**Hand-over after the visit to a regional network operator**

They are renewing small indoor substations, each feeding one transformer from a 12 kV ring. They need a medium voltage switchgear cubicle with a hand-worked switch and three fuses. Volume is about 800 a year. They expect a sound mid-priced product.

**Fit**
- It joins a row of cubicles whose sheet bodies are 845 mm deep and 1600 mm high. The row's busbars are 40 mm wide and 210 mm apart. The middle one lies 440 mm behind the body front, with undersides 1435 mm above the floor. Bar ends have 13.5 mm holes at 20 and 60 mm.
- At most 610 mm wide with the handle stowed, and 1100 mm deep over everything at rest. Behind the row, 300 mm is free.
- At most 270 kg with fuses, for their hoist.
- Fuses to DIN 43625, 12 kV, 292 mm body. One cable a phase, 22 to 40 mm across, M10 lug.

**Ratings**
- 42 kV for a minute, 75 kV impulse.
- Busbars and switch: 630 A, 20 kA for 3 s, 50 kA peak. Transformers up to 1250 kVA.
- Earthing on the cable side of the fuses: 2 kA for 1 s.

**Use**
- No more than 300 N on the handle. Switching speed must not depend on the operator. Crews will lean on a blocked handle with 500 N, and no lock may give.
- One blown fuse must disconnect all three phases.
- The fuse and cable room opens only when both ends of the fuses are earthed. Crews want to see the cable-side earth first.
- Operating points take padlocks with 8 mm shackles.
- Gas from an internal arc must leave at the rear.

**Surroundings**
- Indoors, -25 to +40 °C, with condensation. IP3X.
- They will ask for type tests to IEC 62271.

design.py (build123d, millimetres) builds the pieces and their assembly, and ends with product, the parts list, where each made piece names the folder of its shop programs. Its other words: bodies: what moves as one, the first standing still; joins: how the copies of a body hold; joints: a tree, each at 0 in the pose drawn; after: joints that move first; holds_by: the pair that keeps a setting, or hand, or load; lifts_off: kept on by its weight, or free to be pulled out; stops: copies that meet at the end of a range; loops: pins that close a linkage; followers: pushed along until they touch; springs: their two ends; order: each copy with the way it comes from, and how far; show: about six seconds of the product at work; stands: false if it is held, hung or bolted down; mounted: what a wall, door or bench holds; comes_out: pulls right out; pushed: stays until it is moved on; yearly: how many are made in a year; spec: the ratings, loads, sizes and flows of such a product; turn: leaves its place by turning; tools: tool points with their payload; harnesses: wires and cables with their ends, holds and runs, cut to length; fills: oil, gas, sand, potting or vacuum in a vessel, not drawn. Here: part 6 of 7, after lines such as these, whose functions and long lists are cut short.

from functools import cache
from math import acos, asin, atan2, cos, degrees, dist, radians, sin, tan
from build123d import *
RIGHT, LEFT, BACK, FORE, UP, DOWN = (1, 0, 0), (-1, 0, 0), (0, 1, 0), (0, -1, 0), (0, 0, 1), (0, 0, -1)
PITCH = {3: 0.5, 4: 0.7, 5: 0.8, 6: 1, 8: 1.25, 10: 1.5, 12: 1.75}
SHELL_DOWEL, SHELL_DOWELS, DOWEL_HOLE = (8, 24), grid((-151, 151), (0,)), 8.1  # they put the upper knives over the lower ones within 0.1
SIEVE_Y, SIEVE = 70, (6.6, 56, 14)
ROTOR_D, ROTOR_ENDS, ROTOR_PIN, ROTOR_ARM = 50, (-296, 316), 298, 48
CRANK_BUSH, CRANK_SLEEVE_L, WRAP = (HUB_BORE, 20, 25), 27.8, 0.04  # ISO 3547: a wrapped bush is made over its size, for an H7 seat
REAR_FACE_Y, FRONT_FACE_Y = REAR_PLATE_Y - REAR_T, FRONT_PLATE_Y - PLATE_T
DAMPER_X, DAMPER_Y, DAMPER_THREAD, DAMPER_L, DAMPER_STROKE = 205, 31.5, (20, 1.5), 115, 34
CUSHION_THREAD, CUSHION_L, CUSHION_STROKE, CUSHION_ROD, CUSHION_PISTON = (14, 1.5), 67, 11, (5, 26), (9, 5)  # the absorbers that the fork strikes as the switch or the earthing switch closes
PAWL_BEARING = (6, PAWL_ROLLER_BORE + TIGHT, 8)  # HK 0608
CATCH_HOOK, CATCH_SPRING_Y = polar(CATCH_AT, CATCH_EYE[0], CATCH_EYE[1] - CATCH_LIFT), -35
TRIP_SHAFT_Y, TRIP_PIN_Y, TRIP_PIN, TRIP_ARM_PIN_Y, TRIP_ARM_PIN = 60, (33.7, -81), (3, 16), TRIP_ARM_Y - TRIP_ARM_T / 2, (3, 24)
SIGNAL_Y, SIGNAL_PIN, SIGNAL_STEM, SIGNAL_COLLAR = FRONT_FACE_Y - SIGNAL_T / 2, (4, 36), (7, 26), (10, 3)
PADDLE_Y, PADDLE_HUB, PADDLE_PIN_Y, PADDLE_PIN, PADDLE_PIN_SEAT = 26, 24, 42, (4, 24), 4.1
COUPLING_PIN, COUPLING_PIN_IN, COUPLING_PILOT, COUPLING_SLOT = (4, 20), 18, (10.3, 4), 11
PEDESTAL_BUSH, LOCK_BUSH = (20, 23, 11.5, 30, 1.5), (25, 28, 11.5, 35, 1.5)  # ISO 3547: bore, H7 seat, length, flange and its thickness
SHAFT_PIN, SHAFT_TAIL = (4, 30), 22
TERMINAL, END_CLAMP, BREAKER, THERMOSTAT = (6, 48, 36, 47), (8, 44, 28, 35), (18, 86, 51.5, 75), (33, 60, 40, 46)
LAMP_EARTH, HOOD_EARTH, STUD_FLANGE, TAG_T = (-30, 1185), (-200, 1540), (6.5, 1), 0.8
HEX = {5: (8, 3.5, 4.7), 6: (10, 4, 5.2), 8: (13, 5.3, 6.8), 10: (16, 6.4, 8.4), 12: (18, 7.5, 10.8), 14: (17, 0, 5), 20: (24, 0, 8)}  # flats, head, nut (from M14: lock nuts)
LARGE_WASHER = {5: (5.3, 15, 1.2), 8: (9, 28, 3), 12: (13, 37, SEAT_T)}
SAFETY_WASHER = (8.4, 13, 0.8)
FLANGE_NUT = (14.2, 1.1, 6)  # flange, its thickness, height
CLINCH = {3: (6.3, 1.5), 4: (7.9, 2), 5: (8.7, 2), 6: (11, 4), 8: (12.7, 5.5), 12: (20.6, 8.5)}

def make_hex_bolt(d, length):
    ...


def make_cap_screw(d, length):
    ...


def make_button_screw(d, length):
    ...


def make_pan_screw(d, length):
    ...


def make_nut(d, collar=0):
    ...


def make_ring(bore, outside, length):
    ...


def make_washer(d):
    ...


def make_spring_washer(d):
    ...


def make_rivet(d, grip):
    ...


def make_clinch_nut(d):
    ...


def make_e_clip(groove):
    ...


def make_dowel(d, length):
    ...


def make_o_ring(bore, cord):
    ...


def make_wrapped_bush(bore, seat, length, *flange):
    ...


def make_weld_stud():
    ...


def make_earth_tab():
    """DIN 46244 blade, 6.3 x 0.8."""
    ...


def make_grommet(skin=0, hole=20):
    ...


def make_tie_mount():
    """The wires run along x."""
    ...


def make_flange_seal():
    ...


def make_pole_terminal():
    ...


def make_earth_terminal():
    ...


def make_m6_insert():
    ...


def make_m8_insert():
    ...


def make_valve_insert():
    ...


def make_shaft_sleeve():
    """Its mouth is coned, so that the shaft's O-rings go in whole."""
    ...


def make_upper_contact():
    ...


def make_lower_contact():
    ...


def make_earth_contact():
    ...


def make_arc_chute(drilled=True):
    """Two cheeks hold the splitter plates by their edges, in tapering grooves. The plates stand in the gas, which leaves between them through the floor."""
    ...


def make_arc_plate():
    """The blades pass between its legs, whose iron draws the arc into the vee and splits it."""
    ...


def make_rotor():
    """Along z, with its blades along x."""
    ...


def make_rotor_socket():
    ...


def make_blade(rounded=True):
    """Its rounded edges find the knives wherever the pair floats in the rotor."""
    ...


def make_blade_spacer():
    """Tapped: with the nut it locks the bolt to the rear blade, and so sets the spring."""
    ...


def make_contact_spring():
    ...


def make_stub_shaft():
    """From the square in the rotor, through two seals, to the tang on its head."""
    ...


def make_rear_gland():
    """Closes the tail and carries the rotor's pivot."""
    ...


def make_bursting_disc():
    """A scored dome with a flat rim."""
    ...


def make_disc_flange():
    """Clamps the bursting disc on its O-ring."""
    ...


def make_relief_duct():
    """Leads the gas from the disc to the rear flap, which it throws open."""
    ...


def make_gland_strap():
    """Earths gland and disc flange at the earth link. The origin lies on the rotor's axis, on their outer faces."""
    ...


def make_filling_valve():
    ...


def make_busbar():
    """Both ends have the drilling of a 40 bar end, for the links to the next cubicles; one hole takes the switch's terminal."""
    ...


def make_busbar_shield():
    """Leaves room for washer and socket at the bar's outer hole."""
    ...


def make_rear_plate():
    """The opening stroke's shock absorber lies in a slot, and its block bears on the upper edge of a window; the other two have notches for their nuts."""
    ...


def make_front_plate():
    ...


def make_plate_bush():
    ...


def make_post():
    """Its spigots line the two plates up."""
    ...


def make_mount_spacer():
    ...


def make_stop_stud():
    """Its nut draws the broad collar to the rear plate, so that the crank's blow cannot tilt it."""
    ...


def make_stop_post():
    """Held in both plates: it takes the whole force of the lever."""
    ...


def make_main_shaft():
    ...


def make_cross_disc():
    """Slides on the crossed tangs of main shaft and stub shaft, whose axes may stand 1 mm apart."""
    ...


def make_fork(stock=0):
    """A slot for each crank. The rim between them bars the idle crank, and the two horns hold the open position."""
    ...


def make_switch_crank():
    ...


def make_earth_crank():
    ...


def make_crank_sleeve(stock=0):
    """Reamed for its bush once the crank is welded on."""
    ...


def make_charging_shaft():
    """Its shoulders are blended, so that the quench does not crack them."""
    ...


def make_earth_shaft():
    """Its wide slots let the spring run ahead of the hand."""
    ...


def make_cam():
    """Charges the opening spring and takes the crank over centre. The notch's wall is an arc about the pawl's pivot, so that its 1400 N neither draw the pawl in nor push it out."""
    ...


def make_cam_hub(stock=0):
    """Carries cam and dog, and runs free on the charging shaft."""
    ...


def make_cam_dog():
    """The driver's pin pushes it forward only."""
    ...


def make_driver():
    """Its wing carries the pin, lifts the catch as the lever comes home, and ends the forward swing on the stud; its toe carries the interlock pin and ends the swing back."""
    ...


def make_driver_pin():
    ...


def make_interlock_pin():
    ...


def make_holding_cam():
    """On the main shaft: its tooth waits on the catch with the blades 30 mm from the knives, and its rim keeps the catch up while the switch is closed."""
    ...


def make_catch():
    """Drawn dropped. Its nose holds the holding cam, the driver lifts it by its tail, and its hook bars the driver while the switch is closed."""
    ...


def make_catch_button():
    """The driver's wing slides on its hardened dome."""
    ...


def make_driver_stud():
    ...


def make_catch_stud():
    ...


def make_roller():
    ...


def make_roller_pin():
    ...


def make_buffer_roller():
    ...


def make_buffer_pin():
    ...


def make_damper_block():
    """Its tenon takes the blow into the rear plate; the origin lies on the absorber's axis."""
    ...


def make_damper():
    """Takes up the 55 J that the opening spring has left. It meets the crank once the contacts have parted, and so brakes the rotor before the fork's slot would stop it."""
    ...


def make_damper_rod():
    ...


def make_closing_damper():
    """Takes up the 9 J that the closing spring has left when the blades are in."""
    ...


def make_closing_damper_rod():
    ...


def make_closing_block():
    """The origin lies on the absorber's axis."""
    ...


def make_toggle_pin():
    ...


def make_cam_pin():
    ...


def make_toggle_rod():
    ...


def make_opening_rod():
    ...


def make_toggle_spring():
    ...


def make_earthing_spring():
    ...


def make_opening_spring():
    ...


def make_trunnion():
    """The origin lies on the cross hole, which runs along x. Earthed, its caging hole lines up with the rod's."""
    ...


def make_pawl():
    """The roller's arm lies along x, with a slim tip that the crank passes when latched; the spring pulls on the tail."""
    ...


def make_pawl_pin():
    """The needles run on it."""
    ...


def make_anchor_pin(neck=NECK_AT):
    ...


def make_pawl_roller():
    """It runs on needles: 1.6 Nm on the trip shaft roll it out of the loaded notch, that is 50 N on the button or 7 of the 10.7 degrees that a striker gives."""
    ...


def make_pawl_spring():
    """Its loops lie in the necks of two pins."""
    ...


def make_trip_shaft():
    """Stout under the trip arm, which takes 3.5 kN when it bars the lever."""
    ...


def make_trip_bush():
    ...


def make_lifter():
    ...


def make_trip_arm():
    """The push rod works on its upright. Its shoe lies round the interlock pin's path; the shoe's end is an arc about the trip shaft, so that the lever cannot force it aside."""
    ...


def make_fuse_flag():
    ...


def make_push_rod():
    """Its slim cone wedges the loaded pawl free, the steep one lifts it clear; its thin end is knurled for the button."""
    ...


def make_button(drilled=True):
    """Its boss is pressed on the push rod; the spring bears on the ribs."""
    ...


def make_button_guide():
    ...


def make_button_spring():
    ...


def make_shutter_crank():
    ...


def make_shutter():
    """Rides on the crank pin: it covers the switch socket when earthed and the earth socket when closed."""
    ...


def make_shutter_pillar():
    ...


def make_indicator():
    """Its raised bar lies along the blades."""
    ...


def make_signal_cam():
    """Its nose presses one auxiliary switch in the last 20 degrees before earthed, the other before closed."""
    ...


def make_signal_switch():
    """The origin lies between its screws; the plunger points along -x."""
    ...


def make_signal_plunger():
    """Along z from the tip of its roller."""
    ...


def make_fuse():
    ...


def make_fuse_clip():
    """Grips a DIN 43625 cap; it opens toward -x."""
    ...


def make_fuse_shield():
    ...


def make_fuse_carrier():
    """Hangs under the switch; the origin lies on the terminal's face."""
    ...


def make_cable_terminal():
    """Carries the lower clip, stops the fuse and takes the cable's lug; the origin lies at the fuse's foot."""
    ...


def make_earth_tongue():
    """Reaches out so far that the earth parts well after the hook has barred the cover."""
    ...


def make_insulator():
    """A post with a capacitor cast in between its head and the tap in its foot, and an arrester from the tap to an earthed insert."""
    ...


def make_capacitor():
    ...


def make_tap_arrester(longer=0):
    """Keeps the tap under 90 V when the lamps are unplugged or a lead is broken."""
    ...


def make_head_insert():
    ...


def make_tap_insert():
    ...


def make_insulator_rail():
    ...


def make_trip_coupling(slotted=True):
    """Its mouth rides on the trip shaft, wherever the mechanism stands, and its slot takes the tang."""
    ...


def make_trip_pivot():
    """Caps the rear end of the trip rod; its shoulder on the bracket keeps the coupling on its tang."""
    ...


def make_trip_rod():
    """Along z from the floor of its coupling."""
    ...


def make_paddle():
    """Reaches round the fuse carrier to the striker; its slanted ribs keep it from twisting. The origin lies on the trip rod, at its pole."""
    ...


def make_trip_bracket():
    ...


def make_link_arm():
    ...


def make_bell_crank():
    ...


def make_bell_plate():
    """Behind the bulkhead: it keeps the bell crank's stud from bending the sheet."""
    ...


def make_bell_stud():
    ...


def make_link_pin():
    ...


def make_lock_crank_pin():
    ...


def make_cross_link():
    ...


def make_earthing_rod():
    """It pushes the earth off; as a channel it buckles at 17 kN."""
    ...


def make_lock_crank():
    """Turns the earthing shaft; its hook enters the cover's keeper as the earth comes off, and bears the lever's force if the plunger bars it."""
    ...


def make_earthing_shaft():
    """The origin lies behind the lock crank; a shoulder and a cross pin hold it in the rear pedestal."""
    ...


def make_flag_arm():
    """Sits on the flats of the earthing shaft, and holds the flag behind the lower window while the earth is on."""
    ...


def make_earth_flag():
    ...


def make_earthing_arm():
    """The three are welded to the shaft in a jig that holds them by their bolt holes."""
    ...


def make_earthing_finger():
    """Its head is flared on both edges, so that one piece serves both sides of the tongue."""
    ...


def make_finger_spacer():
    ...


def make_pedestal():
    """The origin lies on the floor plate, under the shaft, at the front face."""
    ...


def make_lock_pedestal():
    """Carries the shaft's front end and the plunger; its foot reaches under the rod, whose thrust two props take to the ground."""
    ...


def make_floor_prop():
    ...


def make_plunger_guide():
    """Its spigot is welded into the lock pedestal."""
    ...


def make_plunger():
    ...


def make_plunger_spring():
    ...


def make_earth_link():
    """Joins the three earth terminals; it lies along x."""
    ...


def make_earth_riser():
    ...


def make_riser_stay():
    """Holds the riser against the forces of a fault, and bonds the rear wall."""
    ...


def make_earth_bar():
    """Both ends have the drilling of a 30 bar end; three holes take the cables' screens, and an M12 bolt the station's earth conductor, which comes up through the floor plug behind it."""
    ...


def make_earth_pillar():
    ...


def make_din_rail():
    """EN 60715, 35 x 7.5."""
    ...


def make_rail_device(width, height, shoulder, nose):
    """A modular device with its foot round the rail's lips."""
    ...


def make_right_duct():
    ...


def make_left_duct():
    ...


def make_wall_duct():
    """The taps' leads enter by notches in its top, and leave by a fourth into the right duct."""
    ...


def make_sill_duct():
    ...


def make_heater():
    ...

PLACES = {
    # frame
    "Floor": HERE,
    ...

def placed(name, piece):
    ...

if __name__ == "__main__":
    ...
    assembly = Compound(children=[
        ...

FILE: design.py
        *placed("Pole terminal", make_pole_terminal()),  # Pole terminal
        *placed("Earth terminal", make_earth_terminal()),  # Earth terminal
        *placed("Shaft sleeve", make_shaft_sleeve()),  # Shaft sleeve
        *placed("Valve insert", make_valve_insert()),  # Valve insert
        *placed("M8 insert", make_m8_insert()),  # M8 insert
        *placed("M6 insert", make_m6_insert()),  # M6 insert
        *placed("Lower contact", make_lower_contact()),  # Lower contact
        *placed("Upper contact", make_upper_contact()),  # Upper contact
        *placed("Earth contact", make_earth_contact()),  # Earth contact
        *placed("Safety washer", make_ring(*SAFETY_WASHER)),  # Safety washer
        *placed("Contact screw", make_cap_screw(8, 20)),  # Contact screw
        *placed("Arc chute", make_arc_chute()),  # Arc chute
        *placed("Arc plate", make_arc_plate()),  # Arc plate
        *placed("Chute screw", make_cap_screw(4, 12)),  # Chute screw
        *placed("Rotor", make_rotor()),  # Rotor
        *placed("Rotor socket", make_rotor_socket()),  # Rotor socket
        *placed("Rotor bush", make_ring(20, 23, 20)),  # Rotor bush
        *placed("Blade", make_blade()),  # Blade
        *placed("Blade spacer", make_blade_spacer()),  # Blade spacer
        *placed("Contact spring", make_contact_spring()),  # Contact spring
        *placed("Contact washer", make_washer(6)),  # Contact washer
        *placed("Contact bolt", make_cap_screw(6, 45)),  # Contact bolt
        *placed("Contact nut", make_nut(6, 1.8)),  # Contact nut
        *placed("Stub shaft", make_stub_shaft()),  # Stub shaft
        *placed("Shaft seal", make_o_ring(20, 3)),  # Shaft seal
        *placed("Rotor pin", make_dowel(6, ROTOR_D)),  # Rotor pin
        *placed("Rear gland", make_rear_gland()),  # Rear gland
        *placed("Gland seal", make_o_ring(23, 3)),  # Gland seal
        *placed("Gland screw", make_cap_screw(6, 20)),  # Gland screw
        *placed("Bursting disc", make_bursting_disc()),  # Bursting disc
        *placed("Disc seal", make_o_ring(97, 3)),  # Disc seal
        *placed("Disc flange", make_disc_flange()),  # Disc flange
        *placed("Relief duct", make_relief_duct()),  # Relief duct
        *placed("Gland strap", make_gland_strap()),  # Gland strap
        *placed("Filling valve", make_filling_valve()),  # Filling valve
        *placed("Sieve", make_ring(*SIEVE)),  # Sieve
        *placed("Sieve screw", make_cap_screw(6, 25)),  # Sieve screw
        *placed("Flange seal", make_flange_seal()),  # Flange seal
        *placed("Shell dowel", make_dowel(*SHELL_DOWEL)),  # Shell dowel
        *placed("Flange washer", make_washer(8)),  # Flange washer
        *placed("Flange bolt", make_hex_bolt(8, 45)),  # Flange bolt
        *placed("Flange nut", make_nut(8)),  # Flange nut
        *placed("Deck washer", make_washer(6)),  # Deck washer
        *placed("Deck screw", make_cap_screw(6, 25)),  # Deck screw
        *placed("Deck nut", make_clinch_nut(6)),  # Deck nut
        *placed("Nose bolt", make_hex_bolt(8, 12)),  # Nose bolt
        *placed("Busbar", make_busbar()),  # Busbar
        *placed("Busbar shield", make_busbar_shield()),  # Busbar shield
        *placed("Busbar washer", make_spring_washer(12)),  # Busbar washer
        *placed("Busbar screw", make_cap_screw(12, 40)),  # Busbar screw
        *placed("Rear plate", make_rear_plate()),  # Rear plate
        *placed("Front plate", make_front_plate()),  # Front plate
        *placed("Post", make_post()),  # Post
        *placed("Post washer", make_spring_washer(8)),  # Post washer
        *placed("Post bolt", make_hex_bolt(8, 16)),  # Post bolt
        *placed("Plate bush", make_plate_bush()),  # Plate bush
        *placed("Mount spacer", make_mount_spacer()),  # Mount spacer
        *placed("Mount washer", make_spring_washer(8)),  # Mount washer
        *placed("Mount screw", make_cap_screw(8, 40)),  # Mount screw
        *placed("Mount nut", make_clinch_nut(8)),  # Mount nut
        *placed("Stop stud", make_stop_stud()),  # Stop stud
        *placed("Stop washer", make_spring_washer(10)),  # Stop washer
        *placed("Stop nut", make_nut(10)),  # Stop nut
        *placed("Stop post", make_stop_post()),  # Stop post
        *placed("Damper block", make_damper_block()),  # Damper block
        *placed("Block bolt", make_hex_bolt(8, 16)),  # Block bolt
        *placed("Damper", make_damper()),  # Damper
        *placed("Damper rod", make_damper_rod()),  # Damper rod
        *placed("Damper nut", make_nut(20)),  # Damper nut
        *placed("Closing block", make_closing_block()),  # Closing block
        *placed("Closing block bolt", make_hex_bolt(6, 16)),  # Closing block bolt
        *placed("Closing damper", make_closing_damper()),  # Closing damper
        *placed("Closing damper rod", make_closing_damper_rod()),  # Closing damper rod
        *placed("Closing damper nut", make_nut(14)),  # Closing damper nut
        *placed("Main shaft", make_main_shaft()),  # Main shaft
        *placed("Cross disc", make_cross_disc()),  # Cross disc
        *placed("Fork", make_fork()),  # Fork
        *placed("Holding cam", make_holding_cam()),  # Holding cam
        *placed("Crank sleeve", make_crank_sleeve()),  # Crank sleeve
        *placed("Crank bush", make_wrapped_bush(*CRANK_BUSH)),  # Crank bush
        *placed("Switch crank", make_switch_crank()),  # Switch crank
        *placed("Earth shaft", make_earth_shaft()),  # Earth shaft
        *placed("Earth crank", make_earth_crank()),  # Earth crank
        *placed("Roller", make_roller()),  # Roller
        *placed("Roller pin", make_roller_pin()),  # Roller pin
        *placed("Buffer roller", make_buffer_roller()),  # Buffer roller
        *placed("Buffer pin", make_buffer_pin()),  # Buffer pin
        *placed("Toggle pin", make_toggle_pin()),  # Toggle pin
        *placed("Charging shaft", make_charging_shaft()),  # Charging shaft
        *placed("Driver", make_driver()),  # Driver
        *placed("Driver pin", make_driver_pin()),  # Driver pin
        *placed("Interlock pin", make_interlock_pin()),  # Interlock pin
        *placed("Driver stud", make_driver_stud()),  # Driver stud
        *placed("Catch stud", make_catch_stud()),  # Catch stud
        *placed("Stud nut", make_nut(10)),  # Stud nut
        *placed("Catch", make_catch()),  # Catch
        *placed("Catch button", make_catch_button()),  # Catch button
        *placed("Catch clip", make_e_clip(9)),  # Catch clip
        *placed("Catch anchor", make_anchor_pin(CATCH_SPRING_Y - FRONT_FACE_Y)),  # Catch anchor
        *placed("Cam", make_cam()),  # Cam
        *placed("Cam hub", make_cam_hub()),  # Cam hub
        *placed("Cam dog", make_cam_dog()),  # Cam dog
        *placed("Cam pin", make_cam_pin()),  # Cam pin
        *placed("Toggle rod", make_toggle_rod()),  # Toggle rod
        *placed("Opening rod", make_opening_rod()),  # Opening rod
        *placed("Toggle spring", make_toggle_spring()),  # Toggle spring
        *placed("Earthing spring", make_earthing_spring()),  # Earthing spring
        *placed("Opening spring", make_opening_spring()),  # Opening spring
        *placed("Seat washer", make_ring(*LARGE_WASHER[12])),  # Seat washer
        *placed("Trunnion", make_trunnion()),  # Trunnion
        *placed("Eye clip", make_e_clip(9)),  # Eye clip
        *placed("Trip shaft", make_trip_shaft()),  # Trip shaft
        *placed("Trip bush", make_trip_bush()),  # Trip bush
        *placed("Trip clip", make_e_clip(8)),  # Trip clip
        *placed("Pawl", make_pawl()),  # Pawl
        *placed("Pawl pin", make_pawl_pin()),  # Pawl pin
        *placed("Pawl roller", make_pawl_roller()),  # Pawl roller
        *placed("Pawl bearing", make_ring(*PAWL_BEARING)),  # Pawl bearing
        *placed("Pawl spring", make_pawl_spring()),  # Pawl spring
        *placed("Anchor pin", make_anchor_pin()),  # Anchor pin
        *placed("Pawl shim", make_ring(10, 16, 1.5)),  # Pawl shim
        *placed("Lifter", make_lifter()),  # Lifter
        *placed("Lifter pin", make_dowel(6, 20)),  # Lifter pin
        *placed("Trip arm", make_trip_arm()),  # Trip arm
        *placed("Trip arm pin", make_dowel(*TRIP_ARM_PIN)),  # Trip arm pin
        *placed("Fuse flag", make_fuse_flag()),  # Fuse flag
        *placed("Trip pin", make_dowel(*TRIP_PIN)),  # Trip pin
        *placed("Push rod", make_push_rod()),  # Push rod
        *placed("Button", make_button()),  # Button
        *placed("Button guide", make_button_guide()),  # Button guide
        *placed("Button spring", make_button_spring()),  # Button spring
        *placed("Guide screw", make_pan_screw(4, 8)),  # Guide screw
        *placed("Shutter crank", make_shutter_crank()),  # Shutter crank
        *placed("Shutter pin", make_dowel(6, 10)),  # Shutter pin
        *placed("Shutter", make_shutter()),  # Shutter
        *placed("Shutter pillar", make_shutter_pillar()),  # Shutter pillar
        *placed("Shutter clip", make_e_clip(6)),  # Shutter clip
        *placed("Indicator", make_indicator()),  # Indicator
        *placed("Indicator screw", make_pan_screw(4, 16)),  # Indicator screw
        *placed("Fuse", make_fuse()),  # Fuse
        *placed("Fuse clip", make_fuse_clip()),  # Fuse clip
        *placed("Fuse shield", make_fuse_shield()),  # Fuse shield
        *placed("Clip washer", make_spring_washer(6)),  # Clip washer
        *placed("Clip screw", make_cap_screw(6, 20)),  # Clip screw
        *placed("Clip nut", make_nut(6)),  # Clip nut
        *placed("Fuse carrier", make_fuse_carrier()),  # Fuse carrier
        *placed("Carrier washer", make_spring_washer(12)),  # Carrier washer
        *placed("Carrier bolt", make_hex_bolt(12, 30)),  # Carrier bolt
        *placed("Cable terminal", make_cable_terminal()),  # Cable terminal
        *placed("Lug washer", make_spring_washer(10)),  # Lug washer
        *placed("Lug bolt", make_hex_bolt(10, 35)),  # Lug bolt
        *placed("Lug nut", make_nut(10)),  # Lug nut
        *placed("Earth tongue", make_earth_tongue()),  # Earth tongue
        *placed("Tongue washer", make_spring_washer(6)),  # Tongue washer
        *placed("Tongue screw", make_cap_screw(6, 25)),  # Tongue screw
        *placed("Tongue nut", make_nut(6, 1.8)),  # Tongue nut
        *placed("Insulator", make_insulator()),  # Insulator
        *placed("Head insert", make_head_insert()),  # Head insert
        *placed("Tap insert", make_tap_insert()),  # Tap insert
        *placed("Capacitor", make_capacitor()),  # Capacitor
        *placed("Tap arrester", make_tap_arrester()),  # Tap arrester
        *placed("Insulator rail", make_insulator_rail()),  # Insulator rail
        *placed("Insulator bolt", make_hex_bolt(8, 12)),  # Insulator bolt
        *placed("Rail rivet", make_rivet(5, 4)),  # Rail rivet
        *placed("Trip coupling", make_trip_coupling()),  # Trip coupling
        *placed("Trip rod", make_trip_rod()),  # Trip rod
        *placed("Coupling pin", make_dowel(*COUPLING_PIN)),  # Coupling pin
        *placed("Trip pivot", make_trip_pivot()),  # Trip pivot
        *placed("Paddle", make_paddle()),  # Paddle
        *placed("Paddle pin", make_dowel(*PADDLE_PIN)),  # Paddle pin
        *placed("Trip bracket", make_trip_bracket()),  # Trip bracket
        *placed("Link arm", make_link_arm()),  # Link arm
        *placed("Bell crank", make_bell_crank()),  # Bell crank
        *placed("Bell plate", make_bell_plate()),  # Bell plate
        *placed("Bell rivet", make_rivet(5, 10)),  # Bell rivet
        *placed("Bell stud", make_bell_stud()),  # Bell stud
        *placed("Bell nut", make_nut(10)),  # Bell nut
        *placed("Bell clip", make_e_clip(12)),  # Bell clip
        *placed("Cross link", make_cross_link()),  # Cross link
        *placed("Earthing rod", make_earthing_rod()),  # Earthing rod
        *placed("Link pin", make_link_pin()),  # Link pin
        *placed("Lock crank pin", make_lock_crank_pin()),  # Lock crank pin
        *placed("Rod washer", make_washer(10)),  # Rod washer
        *placed("Link clip", make_e_clip(8)),  # Link clip
        *placed("Lock crank", make_lock_crank()),  # Lock crank
        *placed("Flag arm", make_flag_arm()),  # Flag arm
        *placed("Earth flag", make_earth_flag()),  # Earth flag
        *placed("Flag rivet", make_rivet(3, 3)),  # Flag rivet
        *placed("End washer", make_ring(*LARGE_WASHER[8])),  # End washer
        *placed("End bolt", make_hex_bolt(8, 16)),  # End bolt
        *placed("Earthing shaft", make_earthing_shaft()),  # Earthing shaft
        *placed("Shaft pin", make_dowel(*SHAFT_PIN)),  # Shaft pin
        *placed("Earthing arm", make_earthing_arm()),  # Earthing arm
        *placed("Earthing finger", make_earthing_finger()),  # Earthing finger
        *placed("Finger screw", make_cap_screw(6, 20)),  # Finger screw
        *placed("Finger nut", make_nut(6, 1.8)),  # Finger nut
        *placed("Finger spacer", make_finger_spacer()),  # Finger spacer
        *placed("Finger bolt", make_cap_screw(6, 40)),  # Finger bolt
        *placed("Pedestal", make_pedestal()),  # Pedestal
        *placed("Pedestal bush", make_wrapped_bush(*PEDESTAL_BUSH)),  # Pedestal bush
        *placed("Pedestal bolt", make_hex_bolt(6, 16)),  # Pedestal bolt
        *placed("Lock pedestal", make_lock_pedestal()),  # Lock pedestal
        *placed("Lock bush", make_wrapped_bush(*LOCK_BUSH)),  # Lock bush
        *placed("Floor prop", make_floor_prop()),  # Floor prop
        *placed("Prop bolt", make_hex_bolt(6, 20)),  # Prop bolt
        *placed("Plunger guide", make_plunger_guide()),  # Plunger guide
        *placed("Plunger", make_plunger()),  # Plunger
        *placed("Plunger spring", make_plunger_spring()),  # Plunger spring
        *placed("Plunger clip", make_e_clip(4)),  # Plunger clip
        *placed("Earth link", make_earth_link()),  # Earth link
        *placed("Earth link washer", make_spring_washer(8)),  # Earth link washer
        *placed("Earth link bolt", make_hex_bolt(8, 25)),  # Earth link bolt
        *placed("Earth riser", make_earth_riser()),  # Earth riser
        *placed("Riser washer", make_spring_washer(10)),  # Riser washer
        *placed("Riser bolt", make_hex_bolt(10, 35)),  # Riser bolt
        *placed("Riser nut", make_nut(10)),  # Riser nut
        *placed("Earth bar", make_earth_bar()),  # Earth bar
        *placed("Earth pillar", make_earth_pillar()),  # Earth pillar
        *placed("Earth bar bolt", make_hex_bolt(6, 40)),  # Earth bar bolt
        *placed("Main earth washer", make_spring_washer(12)),  # Main earth washer
        *placed("Main earth bolt", make_hex_bolt(12, 35)),  # Main earth bolt
        *placed("Main earth nut", make_nut(12)),  # Main earth nut
        *placed("Lead bolt", make_hex_bolt(6, 20)),  # Lead bolt
        *placed("Lead nut", make_nut(6, 1.8)),  # Lead nut
        *placed("Riser stay", make_riser_stay()),  # Riser stay
        *placed("Stay bolt", make_hex_bolt(6, 20)),  # Stay bolt
        *placed("Stay nut", make_nut(6, 1.8)),  # Stay nut
        *placed("DIN rail", make_din_rail()),  # DIN rail
        *placed("Rail screw", make_button_screw(5, 8)),  # Rail screw
        *placed("Rail nut", make_clinch_nut(5)),  # Rail nut
        *placed("Terminal block", make_rail_device(*TERMINAL)),  # Terminal block
        *placed("Earth block", make_rail_device(*TERMINAL)),  # Earth block
        *placed("Signal terminal", make_rail_device(*TERMINAL)),  # Signal terminal
        *placed("End clamp", make_rail_device(*END_CLAMP)),  # End clamp
        *placed("Breaker", make_rail_device(*BREAKER)),  # Breaker
        *placed("Thermostat", make_rail_device(*THERMOSTAT)),  # Thermostat
        *placed("Heater", make_heater()),  # Heater
        *placed("Heater screw", make_cap_screw(5, 10)),  # Heater screw
        *placed("Heater nut", make_clinch_nut(5)),  # Heater nut
        *placed("Grommet", make_grommet()),  # Grommet
        *placed("Blind grommet", make_grommet(1)),  # Blind grommet
        *placed("Left tie mount", make_tie_mount()),  # Left tie mount
        *placed("Right tie mount", make_tie_mount()),  # Right tie mount
        *placed("Sill tie mount", make_tie_mount()),  # Sill tie mount
        *placed("Plate tie mount", make_tie_mount()),  # Plate tie mount
        *placed("Signal tie mount", make_tie_mount()),  # Signal tie mount
        *placed("Rail tie mount", make_tie_mount()),  # Rail tie mount
        *placed("Left duct", make_left_duct()),  # Left duct
        *placed("Right duct", make_right_duct()),  # Right duct
        *placed("Wall duct", make_wall_duct()),  # Wall duct
        *placed("Sill duct", make_sill_duct()),  # Sill duct
        *placed("Duct rivet", make_rivet(5, 3)),  # Duct rivet
        *placed("Tag screw", make_pan_screw(4, 8)),  # Tag screw
        *placed("Hood stud", make_weld_stud()),  # Hood stud
        *placed("Hood stud nut", make_nut(5, 1.5)),  # Hood stud nut
        *placed("Cover tab", make_earth_tab()),  # Cover tab
        *placed("Bond screw", make_hex_bolt(6, 12)),  # Bond screw
        *placed("Signal cam", make_signal_cam()),  # Signal cam
        *placed("Signal cam pin", make_dowel(*SIGNAL_PIN)),  # Signal cam pin
        *placed("Signal switch", make_signal_switch()),  # Signal switch
        *placed("Signal plunger", make_signal_plunger()),  # Signal plunger
        *placed("Signal washer", make_washer(4)),  # Signal washer
        *placed("Signal screw", make_pan_screw(4, 22)),  # Signal screw
    ])


# ======================================================================== product

def made(folder, material, finish, **more):
    return {"folder": folder, "material": material, "finish": finish, **more}


def bought(name, *facts, **more):
    return {"bought": name, **dict(zip(("finish", "material", "grams"), facts)), **more}


def conical(d):
    return bought(f"DIN 6796 conical spring washer M{d}", "zinc steel", "steel", {6: 1.4, 8: 3, 10: 6.5, 12: 12}[d])


def earthing_screw(d, length, grams):
    """Its serrations cut through the paint, and so earth the panel."""
    return bought(f"button head screw M{d}x{length}, serrated under the head", "zinc steel", "steel", grams, threads=thread(True, d, PITCH[d], 0, -length))


def thread(male, d, pitch, start, end):
    return [{"male": male, "d": d, "pitch": pitch, "from": [0, 0, start], "to": [0, 0, end]}]


GALVANISED, PLATED = ("galvanised steel DX51D", "zinc steel"), ("structural steel S355", "zinc steel")
OFF_WHITE, LIGHT_GREY, NAVY = ("steel DC01", "#f0f0e8 paint"), ("steel DC01", "#e4e4e2 paint"), ("steel DC01", "#262a3a paint")
TURNED, TOUGH = ("free-cutting steel 11SMnPb30", "zinc steel"), ("alloy steel 42CrMo4", "blackened steel")
HARD, SPRING = ("case-hardening steel 16MnCr5", "blackened steel"), ("spring steel", "blackened steel")
COPPER, SILVERED, BRASS = ("copper ETP", "copper"), ("copper ETP", "silver"), ("brass C360", "brass")
EPOXY = ("cast epoxy", "#5a2620 plastic")
ABSORBER = "high-energy hydraulic shock absorber M20x1.5 with return spring, stroke 35, 80 J"
SMALL_ABSORBER = "hydraulic shock absorber M14x1.5 with return spring, stroke 12, 20 J"
LIMIT_SWITCH = "roller plunger limit switch 250 V 5 A, changeover, with three leads"
WELD_STUD = bought("weld stud ISO 13918 PT M5 x 12", "copper", "steel", 2, threads=thread(True, 5, PITCH[5], STUD_FLANGE[1], 12))
TIE_MOUNT = bought("self-adhesive cable tie mount 19 x 19", "white plastic", "ABS", 0.7)

PIECES = {
    # frame
    "Floor": made("floor", *GALVANISED),
    "Right wall": made("right_wall", *GALVANISED),
    "Left wall": made("left_wall", *GALVANISED),
    "Deck": made("deck", *GALVANISED),
    "Bulkhead": made("bulkhead", *GALVANISED),
    "Sill": made("sill", *GALVANISED),
    "Shelf": made("shelf", *GALVANISED),
    "Rear wall": made("rear_wall", *GALVANISED),
    "Roof": made("roof", *GALVANISED),
    "Frame rivet": bought("RIVET 5x4"),
    "Bulkhead rivet": bought("RIVET 5x4"),
    "Rear rivet": bought("RIVET 5x4"),
    "Right wall nut": bought("CLINCH M6"),
    "Left wall nut": bought("CLINCH M6"),
    "Floor nut": bought("CLINCH M6"),
    "Brow nut": bought("CLINCH M6"),
    "Rear wall nut": bought("CLINCH M6"),
    "Sill nut": bought("CLINCH M5"),
    "Shelf nut": bought("CLINCH M5"),
    "Roof screw": bought("ISO7380 M6x12", "zinc steel"),
    "Lifting bracket": made("lifting_bracket", "mild steel S235", "zinc steel"),
    "Lifting nut": bought("self-clinching nut M12", "zinc steel", "steel", 15, threads=thread(False, 12, PITCH[12], -0.9, CLINCH[12][1])),
    "Lifting rivet": bought("RIVET 5x6"),
    "Lifting bolt": bought("ISO4017 M12x20"),
    "Right end panel": made("right_end_panel", *OFF_WHITE),
    "Left end panel": made("left_end_panel", *OFF_WHITE),
    "Wall seal": bought("self-adhesive EPDM foam tape 6 x 4.5, 5.3 m", "black rubber", "foam", 20),
    "Panel washer": bought("DIN 7349 heavy washer M6", "zinc steel", "steel", 4.5),
    "Panel screw": earthing_screw(6, 16, 4.3),
    "Panel stud": bought("STUD M6x18", OFF_WHITE[1]),
    "Panel spacer": bought("spacer washer 6.4 x 15 x 3", "zinc steel", "steel", 3.4),
    "Panel nut": bought("serrated flange nut DIN 6923 M6", "zinc steel", "steel", 3.3, threads=thread(False, 6, PITCH[6], 0, FLANGE_NUT[2])),
    "Right foot": made("right_foot", *NAVY),
    "Left foot": made("left_foot", *NAVY),
    "Foot screw": bought("ISO10642 M4x12"),
    "Foot nut": bought("CLINCH M4"),
    "Relief flap": made("relief_flap", *GALVANISED),
    "Flap bracket": made("flap_bracket", *GALVANISED),
    "Flap rivet": bought("RIVET 5x4"),
    "Flap pin": made("flap_pin", *TURNED),
    "Flap clip": bought("DIN6799 4"),
    "Flap screw": bought("nylon pan head screw M4x8", "white plastic", "PA6", 0.2, threads=thread(True, 4, PITCH[4], 0, -8)),
    "Flap nut": bought("CLINCH M4"),
    "Gland plate": made("gland_plate", *GALVANISED),
    "Gland plate screw": bought("ISO4017 M6x12"),
    "Floor plug": bought("blind grommet 25", "black rubber", "rubber", 3),
    "Cable cone": made("cable_cone", "rubber EPDM", "black rubber"),
    "Clamp bracket": made("clamp_bracket", *GALVANISED),
    "Clamp rivet": bought("RIVET 5x4"),
    "Cable saddle": made("cable_saddle", "aluminium 5052-H32", "aluminium"),
    "Saddle bolt": bought("ISO4017 M8x40"),
    "Saddle nut": bought("ISO4032 M8"),
    "Lever": made("lever", *TOUGH),
    "Lever grip": bought("push-on handle grip 16 x 110", "black rubber", "rubber", 25),
    "Lever pin": bought("heavy coiled spring pin ISO 8748 6 x 26", "blackened steel", "steel", 4.5),
    "Lever clip": bought("spring tool clip 16", "zinc steel", "spring steel", 2.5, flexible=True),
    "Lever clip rivet": bought("RIVET 4x2.5"),
    # front
    "Hood": made("hood", *LIGHT_GREY),
    "Hood screw": bought("ISO7380 M6x12", "zinc steel"),
    "Label strip": made("label_strip", "aluminium 5052-H32", "#353a42 paint"),
    "Blank panel": made("blank_panel", *LIGHT_GREY),
    "Fascia": made("fascia", *NAVY),
    "Rating plate": made("rating_plate", "aluminium 5052-H32", "#e4e4ea paint"),
    "Label rivet": bought("RIVET 3x3"),
    "Top screw": bought("ISO4762 M5x10"),
    "Lip screw": earthing_screw(5, 10, 2.1),
    "Padlock lug": made("padlock_lug", "mild steel S235", NAVY[1]),
    "Earth socket plate": made("earth_socket_plate", "ABS V0", "#c8c040 plastic"),
    "Switch socket plate": made("switch_socket_plate", "ABS V0", "#dcdcde plastic"),
    "Earth legend": made("earth_legend", "aluminium 5052-H32", "#5c5f5c paint"),
    "Switch legend": made("switch_legend", "aluminium 5052-H32", "#5c5f5c paint"),
    "Socket plate screw": bought("ISO7045 M3x8"),
    "Fascia nut": bought("CLINCH M3"),
    "Earth guard": made("earth_guard", "PC", "clear"),
    "Switch guard": made("switch_guard", "PC", "clear"),
    "Guard pin": bought("half-length grooved pin ISO 8745 3 x 24", "stainless steel", "steel", 1.3),
    "Lamp housing": made("lamp_housing", "ABS V0", "#23262e plastic"),
    "Lamp lens": made("lamp_lens", "PC", "#3a4050 plastic"),
    "Lamp board": made("lamp_board", "FR4", "green plastic"),
    "Board screw": bought("TAPPING 2.2x6.5"),
    "Cable cover": made("cable_cover", *LIGHT_GREY),
    "Window": made("window", "PC", "clear"),
    "Inner pane": made("inner_pane", "PC", "clear"),
    "Pane stud": WELD_STUD,
    "Pane washer": bought("large washer ISO 7093 M5", "zinc steel", "steel", 1.5),
    "Pane nut": bought("ISO7040 M5"),
    "Ledge": made("ledge", *NAVY),
    "Ledge rivet": bought("RIVET 4x4"),
    "Cover stud": made("cover_stud", "mild steel S235", LIGHT_GREY[1]),
    "Cover lug": made("cover_lug", *NAVY),
    "Cover lug rivet": bought("RIVET 4x5"),
    "Pivot screw": bought("ISO4762 M5x12", "zinc steel"),
    "Pivot nut": bought("ISO7040 M5"),
    "Keeper": made("keeper", *LIGHT_GREY),
    "Flag screen": made("flag_screen", *NAVY),
    "Screen rivet": bought("RIVET 4x4"),
    # sealed switch
    "Lower shell": made("lower_shell", *EPOXY),
    "Upper shell": made("upper_shell", *EPOXY),
    "Pole terminal": made("pole_terminal", *SILVERED),
    "Earth terminal": made("earth_terminal", *SILVERED),
    "Shaft sleeve": made("shaft_sleeve", *BRASS),
    "Valve insert": made("valve_insert", *BRASS),
    "M8 insert": made("m8_insert", *BRASS),
    "M6 insert": made("m6_insert", *BRASS),
    "Lower contact": made("lower_contact", *SILVERED),
    "Upper contact": made("upper_contact", *SILVERED),
    "Earth contact": made("earth_contact", *SILVERED),
    "Safety washer": bought("serrated safety washer M8", "blackened steel", "steel", 0.5),
    "Contact screw": bought("ISO4762 M8x20"),
    "Arc chute": made("arc_chute", "BMC", "light grey plastic"),
    "Arc plate": made("arc_plate", "steel DC01", "zinc steel"),
    "Chute screw": bought("ISO4762 M4x12"),
    "Rotor": made("rotor", *EPOXY),
    "Rotor socket": made("rotor_socket", *TURNED),
    "Rotor bush": bought("PTFE-lined plain bush 20x23x20", "bronze", "bronze", 16),
    "Blade": made("blade", *SILVERED),
    "Blade spacer": made("blade_spacer", *BRASS),
    "Contact spring": made("contact_spring", *SPRING),
    "Contact washer": bought("ISO7089 M6"),
    "Contact bolt": bought("ISO4762 M6x45"),
    "Contact nut": bought("ISO7040 M6"),
    "Stub shaft": made("stub_shaft", "stainless steel 303", "stainless steel"),
    "Shaft seal": bought("ORING 20x3"),
    "Rotor pin": bought("ISO2338 6x50"),
    "Rear gland": made("rear_gland", "aluminium 6061-T6", "aluminium"),
    "Gland seal": bought("ORING 23x3"),
    "Gland screw": bought("ISO4762 M6x20"),
    "Bursting disc": bought("scored bursting disc DN 90, 2 bar", "stainless steel", "stainless steel", 38),
    "Disc seal": bought("ORING 97x3"),
    "Disc flange": made("disc_flange", *PLATED),
    "Relief duct": made("relief_duct", *PLATED),
    "Gland strap": made("gland_strap", COPPER[0], "silver"),
    "Filling valve": bought("SF6 filling valve M12 with bonded seal and cap", "brass", "brass", 45, threads=thread(True, 12, 1.75, 0, -12)),
    "Sieve": bought("molecular sieve capsule 56 x 14", "white plastic", "plastic", 35),
    "Sieve screw": bought("ISO4762 M6x25"),
    "Flange seal": bought("O-ring 545 x 5 EPDM", "black rubber", "rubber EPDM", 40),
    "Shell dowel": bought("ISO2338 8x24"),
    "Flange washer": bought("ISO7089 M8"),
    "Flange bolt": bought("ISO4017 M8x45"),
    "Flange nut": bought("ISO4032 M8"),
    "Deck washer": bought("ISO7089 M6"),
    "Deck screw": bought("ISO4762 M6x25"),
    "Deck nut": bought("CLINCH M6"),
    "Nose bolt": bought("ISO4017 M8x12"),
    "Busbar": made("busbar", *COPPER),
    "Busbar shield": made("busbar_shield", "aluminium 6061-T6", "aluminium"),
    "Busbar washer": conical(12),
    "Busbar screw": bought("ISO4762 M12x40"),
    # mechanism
    "Rear plate": made("rear_plate", *PLATED),
    "Front plate": made("front_plate", *PLATED),
    "Post": made("post", *TURNED),
    "Post washer": conical(8),
    "Post bolt": bought("ISO4017 M8x16"),
    "Plate bush": made("plate_bush", "bronze CuSn12", "bronze"),
    "Mount spacer": made("mount_spacer", *TURNED),
    "Mount washer": conical(8),
    "Mount screw": bought("ISO4762 M8x40"),
    "Mount nut": bought("self-clinching nut M8", "zinc steel", "steel", 4, threads=thread(False, 8, 1.25, 5.5, -0.9)),
    "Stop stud": made("stop_stud", *TOUGH),
    "Stop washer": conical(10),
    "Stop nut": bought("ISO4032 M10"),
    "Stop post": made("stop_post", *TOUGH),
    "Damper block": made("damper_block", *PLATED),
    "Block bolt": bought("ISO4017 M8x16"),
    "Damper": bought(ABSORBER, "blackened steel", "steel", 200, threads=thread(True, *DAMPER_THREAD, DAMPER_L, 0)),
    "Damper rod": bought(ABSORBER, "stainless steel", "steel", 25),
    "Damper nut": bought("lock nut M20x1.5 for shock absorber", "blackened steel", "steel", 12, threads=thread(False, *DAMPER_THREAD, HEX[20][2], 0)),
    "Closing block": made("closing_block", *PLATED),
    "Closing block bolt": bought("ISO4017 M6x16"),
    "Closing damper": bought(SMALL_ABSORBER, "blackened steel", "steel", 58, threads=thread(True, *CUSHION_THREAD, CUSHION_L, 0)),
    "Closing damper rod": bought(SMALL_ABSORBER, "stainless steel", "steel", 7),
    "Closing damper nut": bought("lock nut M14x1.5 for shock absorber", "blackened steel", "steel", 4, threads=thread(False, *CUSHION_THREAD, HEX[14][2], 0)),
    "Main shaft": made("main_shaft", *PLATED),
    "Cross disc": made("cross_disc", *TOUGH),
    "Fork": made("fork", *PLATED),
    "Holding cam": made("holding_cam", *PLATED),
    "Crank sleeve": made("crank_sleeve", *PLATED),
    "Crank bush": bought("PTFE-lined plain bush 18x20x25", "bronze", "bronze", 12),
    "Switch crank": made("switch_crank", *PLATED),
    "Earth shaft": made("earth_shaft", HARD[0], "zinc steel"),
    "Earth crank": made("earth_crank", *PLATED),
    "Roller": made("roller", *HARD),
    "Roller pin": made("roller_pin", *TOUGH),
    "Buffer roller": made("buffer_roller", *HARD),
    "Buffer pin": made("buffer_pin", *TOUGH),
    "Toggle pin": made("toggle_pin", *PLATED),
    "Charging shaft": made("charging_shaft", *HARD),
    "Driver": made("driver", *HARD),
    "Driver pin": made("driver_pin", *HARD),
    "Interlock pin": made("interlock_pin", *HARD),
    "Driver stud": made("driver_stud", *TOUGH),
    "Catch stud": made("catch_stud", *TOUGH),
    "Stud nut": bought("ISO4032 M10"),
    "Catch": made("catch", "wear steel 450 HB", "blackened steel"),
    "Catch button": made("catch_button", *HARD),
    "Catch clip": bought("DIN6799 9"),
    "Catch anchor": bought("grooved pin with neck DIN 1469 6 x 25", "zinc steel", "steel", 5),
    "Cam": made("cam", *HARD),
    "Cam hub": made("cam_hub", *HARD),
    "Cam dog": made("cam_dog", *HARD),
    "Cam pin": made("cam_pin", *HARD),
    "Toggle rod": made("toggle_rod", *TURNED),
    "Opening rod": made("opening_rod", *TURNED),

    "Toggle spring": made("toggle_spring", *SPRING),
    "Earthing spring": made("earthing_spring", *SPRING),
    "Opening spring": made("opening_spring", *SPRING),
    "Seat washer": bought("ISO 7093 large washer M12", "zinc steel", "steel", 22),
    "Trunnion": made("trunnion", *TURNED),
    "Eye clip": bought("DIN6799 9"),
    "Trip shaft": made("trip_shaft", *TOUGH),
    "Trip bush": made("trip_bush", "bronze CuSn12", "bronze"),
    "Trip clip": bought("DIN6799 8"),
    "Pawl": made("pawl", "wear steel 450 HB", "blackened steel"),
    "Pawl pin": made("pawl_pin", *HARD),
    "Pawl roller": made("pawl_roller", *HARD),
    "Pawl bearing": bought("drawn cup needle roller bearing HK 0608, 6x10x8", "steel", "steel", 2),
    "Pawl spring": made("pawl_spring", *SPRING),
    "Anchor pin": bought("grooved pin with neck DIN 1469 6 x 16", "zinc steel", "steel", 3),
    "Pawl shim": bought("DIN 988 shim ring 10x16x1.5", "blackened steel", "steel", 1.4),
    "Lifter": made("lifter", *PLATED),
    "Lifter pin": bought("ISO2338 6x20"),
    "Trip arm": made("trip_arm", *PLATED),
    "Trip arm pin": bought("ISO2338 3x24"),
    "Fuse flag": made("fuse_flag", "ABS V0", "white plastic"),
    "Trip pin": bought("ISO2338 3x16"),
    "Push rod": made("push_rod", *TURNED),
    "Button": made("button", "ABS V0", "#e04858 plastic"),
    "Button guide": made("button_guide", "acetal (POM)", "black plastic"),
    "Button spring": made("button_spring", *SPRING),
    "Guide screw": bought("ISO7045 M4x8"),
    "Shutter crank": made("shutter_crank", *PLATED),
    "Shutter pin": bought("ISO2338 6x10"),
    "Shutter": made("shutter", *GALVANISED),
    "Shutter pillar": made("shutter_pillar", *TURNED),
    "Shutter clip": bought("DIN6799 6"),
    "Indicator": made("indicator", "ABS V0", "#1c1e26 plastic"),
    "Indicator screw": bought("ISO7045 M4x16", "blackened steel"),
    # fuse bay
    "Fuse": bought("HV fuse link 12 kV 100 A, DIN 43625, 292 x 67, striker 80 N", "white paint", "porcelain", 2000),
    "Fuse clip": made("fuse_clip", "beryllium copper", "silver"),
    "Fuse shield": made("fuse_shield", "aluminium 5052-H32", "aluminium"),
    "Clip washer": conical(6),
    "Clip screw": bought("ISO4762 M6x20"),
    "Clip nut": bought("ISO4032 M6"),
    "Fuse carrier": made("fuse_carrier", *COPPER),
    "Carrier washer": conical(12),
    "Carrier bolt": bought("ISO4017 M12x30"),
    "Cable terminal": made("cable_terminal", *COPPER),
    "Lug washer": conical(10),
    "Lug bolt": bought("ISO4017 M10x35"),
    "Lug nut": bought("ISO4032 M10"),
    "Earth tongue": made("earth_tongue", *SILVERED),
    "Tongue washer": conical(6),
    "Tongue screw": bought("ISO4762 M6x25"),
    "Tongue nut": bought("ISO7040 M6"),
    "Insulator": made("insulator", *EPOXY),
    "Head insert": made("head_insert", *BRASS),
    "Tap insert": made("tap_insert", *BRASS),
    "Capacitor": bought("ceramic rod capacitor 25 pF 12 kV", "white paint", "ceramic", 90),
    "Tap arrester": bought("gas discharge tube 90 V 5 kA, 5 x 5", "white paint", "ceramic", 0.5),
    "Insulator rail": made("insulator_rail", *GALVANISED),
    "Insulator bolt": bought("ISO4017 M8x12"),
    "Rail rivet": bought("RIVET 5x4"),
    "Trip coupling": made("trip_coupling", *BRASS),
    "Trip rod": made("trip_rod", "pultruded GRP", "#b9c08a plastic"),
    "Coupling pin": bought("ISO2338 4x20"),
    "Trip pivot": made("trip_pivot", *BRASS),
    "Paddle": made("paddle", "PBT-GF30 V0", "#a03428 plastic"),
    "Paddle pin": bought("nylon dowel 4 x 24", "white plastic", "PA6", 0.4),
    "Trip bracket": made("trip_bracket", *GALVANISED),
    # earthing
    "Link arm": made("link_arm", *PLATED),
    "Bell crank": made("bell_crank", *PLATED),
    "Bell plate": made("bell_plate", *PLATED),
    "Bell rivet": bought("RIVET 5x10"),
    "Bell stud": made("bell_stud", *TURNED),
    "Bell nut": bought("ISO4032 M10"),
    "Bell clip": bought("DIN6799 12"),
    "Cross link": made("cross_link", *PLATED),
    "Earthing rod": made("earthing_rod", *PLATED),
    "Link pin": made("link_pin", *TOUGH),
    "Lock crank pin": made("lock_crank_pin", *TOUGH),
    "Rod washer": bought("ISO7089 M10"),
    "Link clip": bought("DIN6799 8"),
    "Lock crank": made("lock_crank", *PLATED),
    "Flag arm": made("flag_arm", *NAVY),
    "Earth flag": made("earth_flag", "aluminium 5052-H32", "#e4e4ea paint"),
    "Flag rivet": bought("RIVET 3x3"),
    "End washer": bought("ISO 7094 extra large washer M8", "zinc steel", "steel", 13),
    "End bolt": bought("ISO4017 M8x16"),
    "Earthing shaft": made("earthing_shaft", *PLATED),
    "Shaft pin": bought("ISO2338 4x30"),
    "Earthing arm": made("earthing_arm", *PLATED),
    "Earthing finger": made("earthing_finger", *SILVERED),
    "Finger screw": bought("ISO4762 M6x20"),
    "Finger nut": bought("ISO7040 M6"),
    "Finger spacer": made("finger_spacer", *BRASS),
    "Finger bolt": bought("ISO4762 M6x40"),
    "Pedestal": made("pedestal", *PLATED),
    "Pedestal bush": bought("PTFE-lined flanged bush 20x23x11.5", "bronze", "bronze", 12),
    "Pedestal bolt": bought("ISO4017 M6x16"),
    "Lock pedestal": made("lock_pedestal", *PLATED),
    "Lock bush": bought("PTFE-lined flanged bush 25x28x11.5", "bronze", "bronze", 15),
    "Floor prop": made("floor_prop", *TURNED),
    "Prop bolt": bought("ISO4017 M6x20"),
    "Plunger guide": made("plunger_guide", *PLATED),
    "Plunger": made("plunger", *TOUGH),
    "Plunger spring": made("plunger_spring", *SPRING),
    "Plunger clip": bought("DIN6799 4"),
    "Earth link": made("earth_link", *COPPER),
    "Earth link washer": conical(8),
    "Earth link bolt": bought("ISO4017 M8x25"),
    "Earth riser": made("earth_riser", *COPPER),
    "Riser washer": conical(10),
    "Riser bolt": bought("ISO4017 M10x35"),
    "Riser nut": bought("ISO4032 M10"),
    "Earth bar": made("earth_bar", *COPPER),
    "Earth pillar": made("earth_pillar", *BRASS),
    "Earth bar bolt": bought("ISO4017 M6x40"),
    "Main earth washer": conical(12),
    "Main earth bolt": bought("ISO4017 M12x35"),
    "Main earth nut": bought("ISO4032 M12"),
    "Lead bolt": bought("ISO4017 M6x20"),
    "Lead nut": bought("ISO7040 M6"),
    "Riser stay": made("riser_stay", *GALVANISED),
    "Stay bolt": bought("ISO4017 M6x20"),
    "Stay nut": bought("ISO7040 M6"),
    # low voltage
    "DIN rail": bought("DIN rail 35 x 7.5 x 300, slotted", "zinc steel", "steel", 100),
    "Rail screw": bought("ISO7380 M5x8"),
    "Rail nut": bought("CLINCH M5"),
    "Terminal block": bought("DIN rail terminal block 4 mm2", "grey plastic", "PA6", 9),
    "Earth block": bought("DIN rail earth terminal block 4 mm2", "#8cb43c plastic", "PA6", 20),
    "Signal terminal": bought("DIN rail terminal block 4 mm2", "grey plastic", "PA6", 9),
    "End clamp": bought("screwed end clamp for DIN rail terminal blocks", "dark grey plastic", "PA6", 10),
    "Breaker": bought("miniature circuit breaker 1P C2 230 V", "white plastic", "PA6", 110),
    "Thermostat": bought("DIN rail thermostat 230 V 10 A, 0 to 60 C", "light grey plastic", "PA6", 40),
    "Heater": bought("PTC enclosure heater 230 V 50 W with thermal fuse", "black paint", "aluminium", 380),
    "Heater screw": bought("ISO4762 M5x10"),
    "Heater nut": bought("CLINCH M5"),
    "Grommet": bought("open grommet 20 x 14", "black rubber", "rubber", 2),
    "Blind grommet": bought("blind grommet 20", "black rubber", "rubber", 2),
    "Left tie mount": TIE_MOUNT,
    "Right tie mount": TIE_MOUNT,
    "Sill tie mount": TIE_MOUNT,
    "Plate tie mount": TIE_MOUNT,
    "Signal tie mount": TIE_MOUNT,
    "Rail tie mount": TIE_MOUNT,
    "Left duct": made("left_duct", *GALVANISED),
    "Right duct": made("right_duct", *GALVANISED),
    "Wall duct": made("wall_duct", *GALVANISED),
    "Sill duct": made("sill_duct", *GALVANISED),
    "Duct rivet": bought("RIVET 5x3"),
    "Tag screw": bought("ISO7045 M4x8"),
    "Hood stud": WELD_STUD,
    "Hood stud nut": bought("ISO7040 M5"),
    "Cover tab": bought("weld-on earth tab 6.3", "copper", "steel", 1),
    "Bond screw": bought("ISO4017 M6x12"),
    "Signal cam": made("signal_cam", *PLATED),
    "Signal cam pin": bought("ISO2338 4x36"),
    "Signal switch": bought(LIMIT_SWITCH, "black plastic", "plastic", 45),
    "Signal plunger": bought(LIMIT_SWITCH, "stainless steel", "steel", 10),
    "Signal washer": bought("ISO7089 M4"),
    "Signal screw": bought("ISO7045 M4x22"),
}


def each(name, *numbers):
    """The copies of a piece: those with these numbers, or all."""
    return [f"{name}-{n}" for n in numbers or range(1, len(PLACES[name]) + 1)]


def every(*names):
    return [copy for name in names for copy in (each(name) if name in PLACES else [name])]


def place(copy):
    piece, _, number = copy.rpartition("-")
    return PLACES[piece][int(number) - 1]


def joined(how, host, *names):
    return [[copy, host, how] for copy in every(*names)]


def paired(how, copies, hosts):
    """Joins the copies to the hosts, as many to each."""
    return [[copy, hosts[k * len(hosts) // len(copies)], how] for k, copy in enumerate(copies)]


def put(way, travel, *names, **more):
    return {"put": every(*names), "from": list(way), "travel": travel, **more}


def first(*names):
    return {"put": every(*names)}


def led(name, *moves):
    return {"put": every(name), "path": [list(move) for move in moves]}


def fit(travel, *names, along=UP):
    """Steps that bring each copy in along an axis of its own."""
    found = []
    for name in names:
        ways = {}
        for copy in every(*name) if isinstance(name, list) else every(name):
            at = place(copy)
            ways.setdefault(tuple(round(v, 4) + 0 for v in (at * Pos(along)).position - at.position), []).append(copy)
        found += [put(way, travel, *copies) for way, copies in ways.items()]
    return found


def group(name, *its_steps):
    return {"group": name, "steps": list(its_steps)}


def point(at, y):
    return [at[0], y, at[1]]


def hinge(name, base, at, y, **more):
    """About y; seen from the front, positive is clockwise."""
    return {"name": name, "type": "hinge", "on": base, "moves": name, "at": point(at, y), "axis": BACK, **more}


def ends(copy, base, body, length):
    at = place(copy)
    return {"copy": copy, "from": [base, list(at.position)], "to": [body, list((at * Pos(0, 0, length)).position)]}


STRUT_NAMES = [("closing", "switch", "Toggle rod-1", "Toggle spring-1"), ("earthing", "earth", "Toggle rod-2", "Earthing spring-1"), ("opening", "charge", "Opening rod-1", "Opening spring-1")]
SIGNAL_NAMES = ("earthed signal", "closed signal")
CUSHION_NAMES = ("closing damper", "earthing damper")
FLAP_NAMES = ("cable flap", "busbar flap")
PHASES = (1, 2, 3)

BODIES = {
    "frame": ["Floor-1"],
    "rotor": every("Main shaft", "Cross disc", "Fork", "Holding cam", "Shutter crank", "Shutter pin", "Signal cam", "Signal cam pin", "Indicator", "Indicator screw",
                   "Stub shaft", "Shaft seal", "Rotor", "Rotor socket", "Rotor bush", "Rotor pin", "Blade", "Blade spacer", "Contact bolt",
                   *(copy for name in ("Contact spring", "Contact washer", "Contact nut") for copy in each(name)[:6])),
    "earth": every("Earth shaft", "Earth crank", "Roller-2", "Roller pin-2", "Toggle pin-2", "Eye clip-2", "Link arm", "Link pin-1", "Link clip-1", "End washer-1", "End bolt-1"),
    "switch": every("Crank sleeve", "Crank bush", "Switch crank", "Roller-1", "Roller pin-1", "Buffer roller", "Buffer pin", "Toggle pin-1", "Eye clip-1"),
    "damper": every("Damper rod"),
    **{name: [copy] for name, copy in zip(CUSHION_NAMES, each("Closing damper rod"))},
    "charge": every("Cam", "Cam hub", "Cam dog", "Cam pin", "Eye clip-3"),
    "drive": every("Charging shaft", "Driver", "Driver pin", "Interlock pin"),
    "catch": every("Catch", "Catch button", "Anchor pin-3"),
    **{f"{name} trunnion": [f"Trunnion-{n}", f"Seat washer-{n}"] for n, (name, *_) in enumerate(STRUT_NAMES, 1)},
    **{f"{name} strut": [rod, coil] for name, _, rod, coil in STRUT_NAMES},
    "shutter": every("Shutter"),
    **{name: [copy] for name, copy in zip(SIGNAL_NAMES, each("Signal plunger"))},
    "button": every("Push rod", "Button"),
    "trip": every("Trip shaft", "Trip clip", "Pawl shim", "Lifter", "Lifter pin", "Trip arm", "Trip arm pin", "Fuse flag", "Trip pin", "Trip coupling", "Coupling pin", "Trip rod", "Trip pivot", "Paddle", "Paddle pin"),
    "pawl": every("Pawl", "Pawl pin", "Pawl roller", "Pawl bearing", "Anchor pin-2"),
    "cross link": every("Cross link"),
    "bell crank": every("Bell crank", *each("Link pin", 2, 3), "Rod washer-1", *each("Link clip", 2, 3)),
    "earthing rod": every("Earthing rod"),
    "lower earth": every("Earthing shaft", "Shaft pin", "Earthing arm", "Earthing finger", "Finger screw", "Finger nut", "Finger spacer", "Finger bolt", "Lock crank", "Lock crank pin", "Rod washer-2", "Link clip-4",
                         "Flag arm", "Earth flag", "Flag rivet", "End washer-2", "End bolt-2", "Lead bolt-1", "Lead nut-1",
                         *(copy for name in ("Contact spring", "Contact washer", "Contact nut") for copy in each(name)[6:])),
    "cover": every("Cable cover", "Window", "Inner pane", "Pane stud", "Pane washer", "Pane nut", "Ledge", "Ledge rivet", "Cover stud", "Cover lug", "Cover lug rivet", "Pivot screw", "Pivot nut", "Keeper", "Cover tab", "Flag screen", "Screen rivet"),
    "plunger": every("Plunger", "Plunger clip"),
    "earth guard": every("Earth guard"),
    "switch guard": every("Switch guard"),
    **{name: [copy] for name, copy in zip(FLAP_NAMES, each("Relief flap"))},
    **{f"{name} screw": [copy] for name, copy in zip(FLAP_NAMES, each("Flap screw"))},
}

CAST_IN = {
    "Lower shell-1": every(*each("Pole terminal", 1, 2, 3), "Earth terminal", "Shaft sleeve", "Valve insert", "M6 insert", *each("M8 insert")[:4]),
    "Upper shell-1": each("Pole terminal", 4, 5, 6),
    "Rotor-1": each("Rotor socket"),
    **{f"Insulator-{n}": [*each("M8 insert", 3 + 2 * n, 4 + 2 * n), f"Tap insert-{n}", f"Tap arrester-{n}", f"Capacitor-{n}", f"Head insert-{n}"] for n in PHASES},
}

JOINS = [
    # the sheets' nuts are clinched
    *joined("press", "Right wall-1", "Right wall nut"), *joined("press", "Left wall-1", "Left wall nut"), *joined("press", "Floor-1", "Floor nut", "Foot nut", "Heater nut"),
    *joined("press", "Bulkhead-1", "Brow nut", "Mount nut", "Rail nut"), *joined("press", "Rear wall-1", "Rear wall nut", "Flap nut"), *joined("press", "Sill-1", "Sill nut"),
    *joined("press", "Shelf-1", "Shelf nut"), *joined("press", "Deck-1", "Deck nut"), *joined("press", "Fascia-1", "Fascia nut"),
    *paired("press", each("Panel stud"), every("Right end panel", "Left end panel")),
    *paired("press", each("Lifting nut"), each("Lifting bracket")), *paired("glue", each("Wall seal"), every("Right wall", "Left wall")),
    *joined("press", "Lever-1", "Lever grip", "Lever pin"), *joined("clamp", "Lever-1", "Lever clip"),
    # lugs TIG welded from behind, studs stud welded, keeper and tab spot welded
    *joined("weld", "Fascia-1", "Padlock lug"), *joined("weld", "Cable cover-1", "Cover stud", "Pane stud", "Keeper", "Cover tab"), *joined("weld", "Hood-1", "Hood stud"),
    *joined("snap", "Cable cover-1", "Window"), *joined("snap", "Fascia-1", "Lamp housing"), *joined("glue", "Lamp housing-1", "Lamp lens"),
    *paired("press", each("Guard pin"), every("Earth socket plate", "Switch socket plate")),
    *([host, copy, "overmould"] for host, copies in CAST_IN.items() for copy in copies),
    *paired("glue", each("Arc plate"), each("Arc chute")), *joined("glue", "Rotor-1", "Rotor bush"), *joined("press", "Stub shaft-1", "Rotor pin"),
    *joined("glue", "Lower shell-1", "Shell dowel"), *joined("weld", "Disc flange-1", "Relief duct"),
    *paired("press", each("Plate bush"), every("Rear plate", "Front plate")), *joined("press", "Rear plate-1", "Mount spacer", "Stop post", "Anchor pin-1"),
    *joined("press", "Front plate-1", "Shutter pillar", "Catch anchor"), *joined("press", "Catch-1", "Catch button", "Anchor pin-3"), *joined("press", "Shutter crank-1", "Shutter pin"), *joined("press", "Button-1", "Push rod"),
    *paired("press", each("Trip bush"), every("Rear plate", "Front plate")), *joined("press", "Crank sleeve-1", "Crank bush"),
    *joined("press", "Main shaft-1", "Signal cam pin"), *joined("press", "Earthing shaft-1", "Shaft pin"),
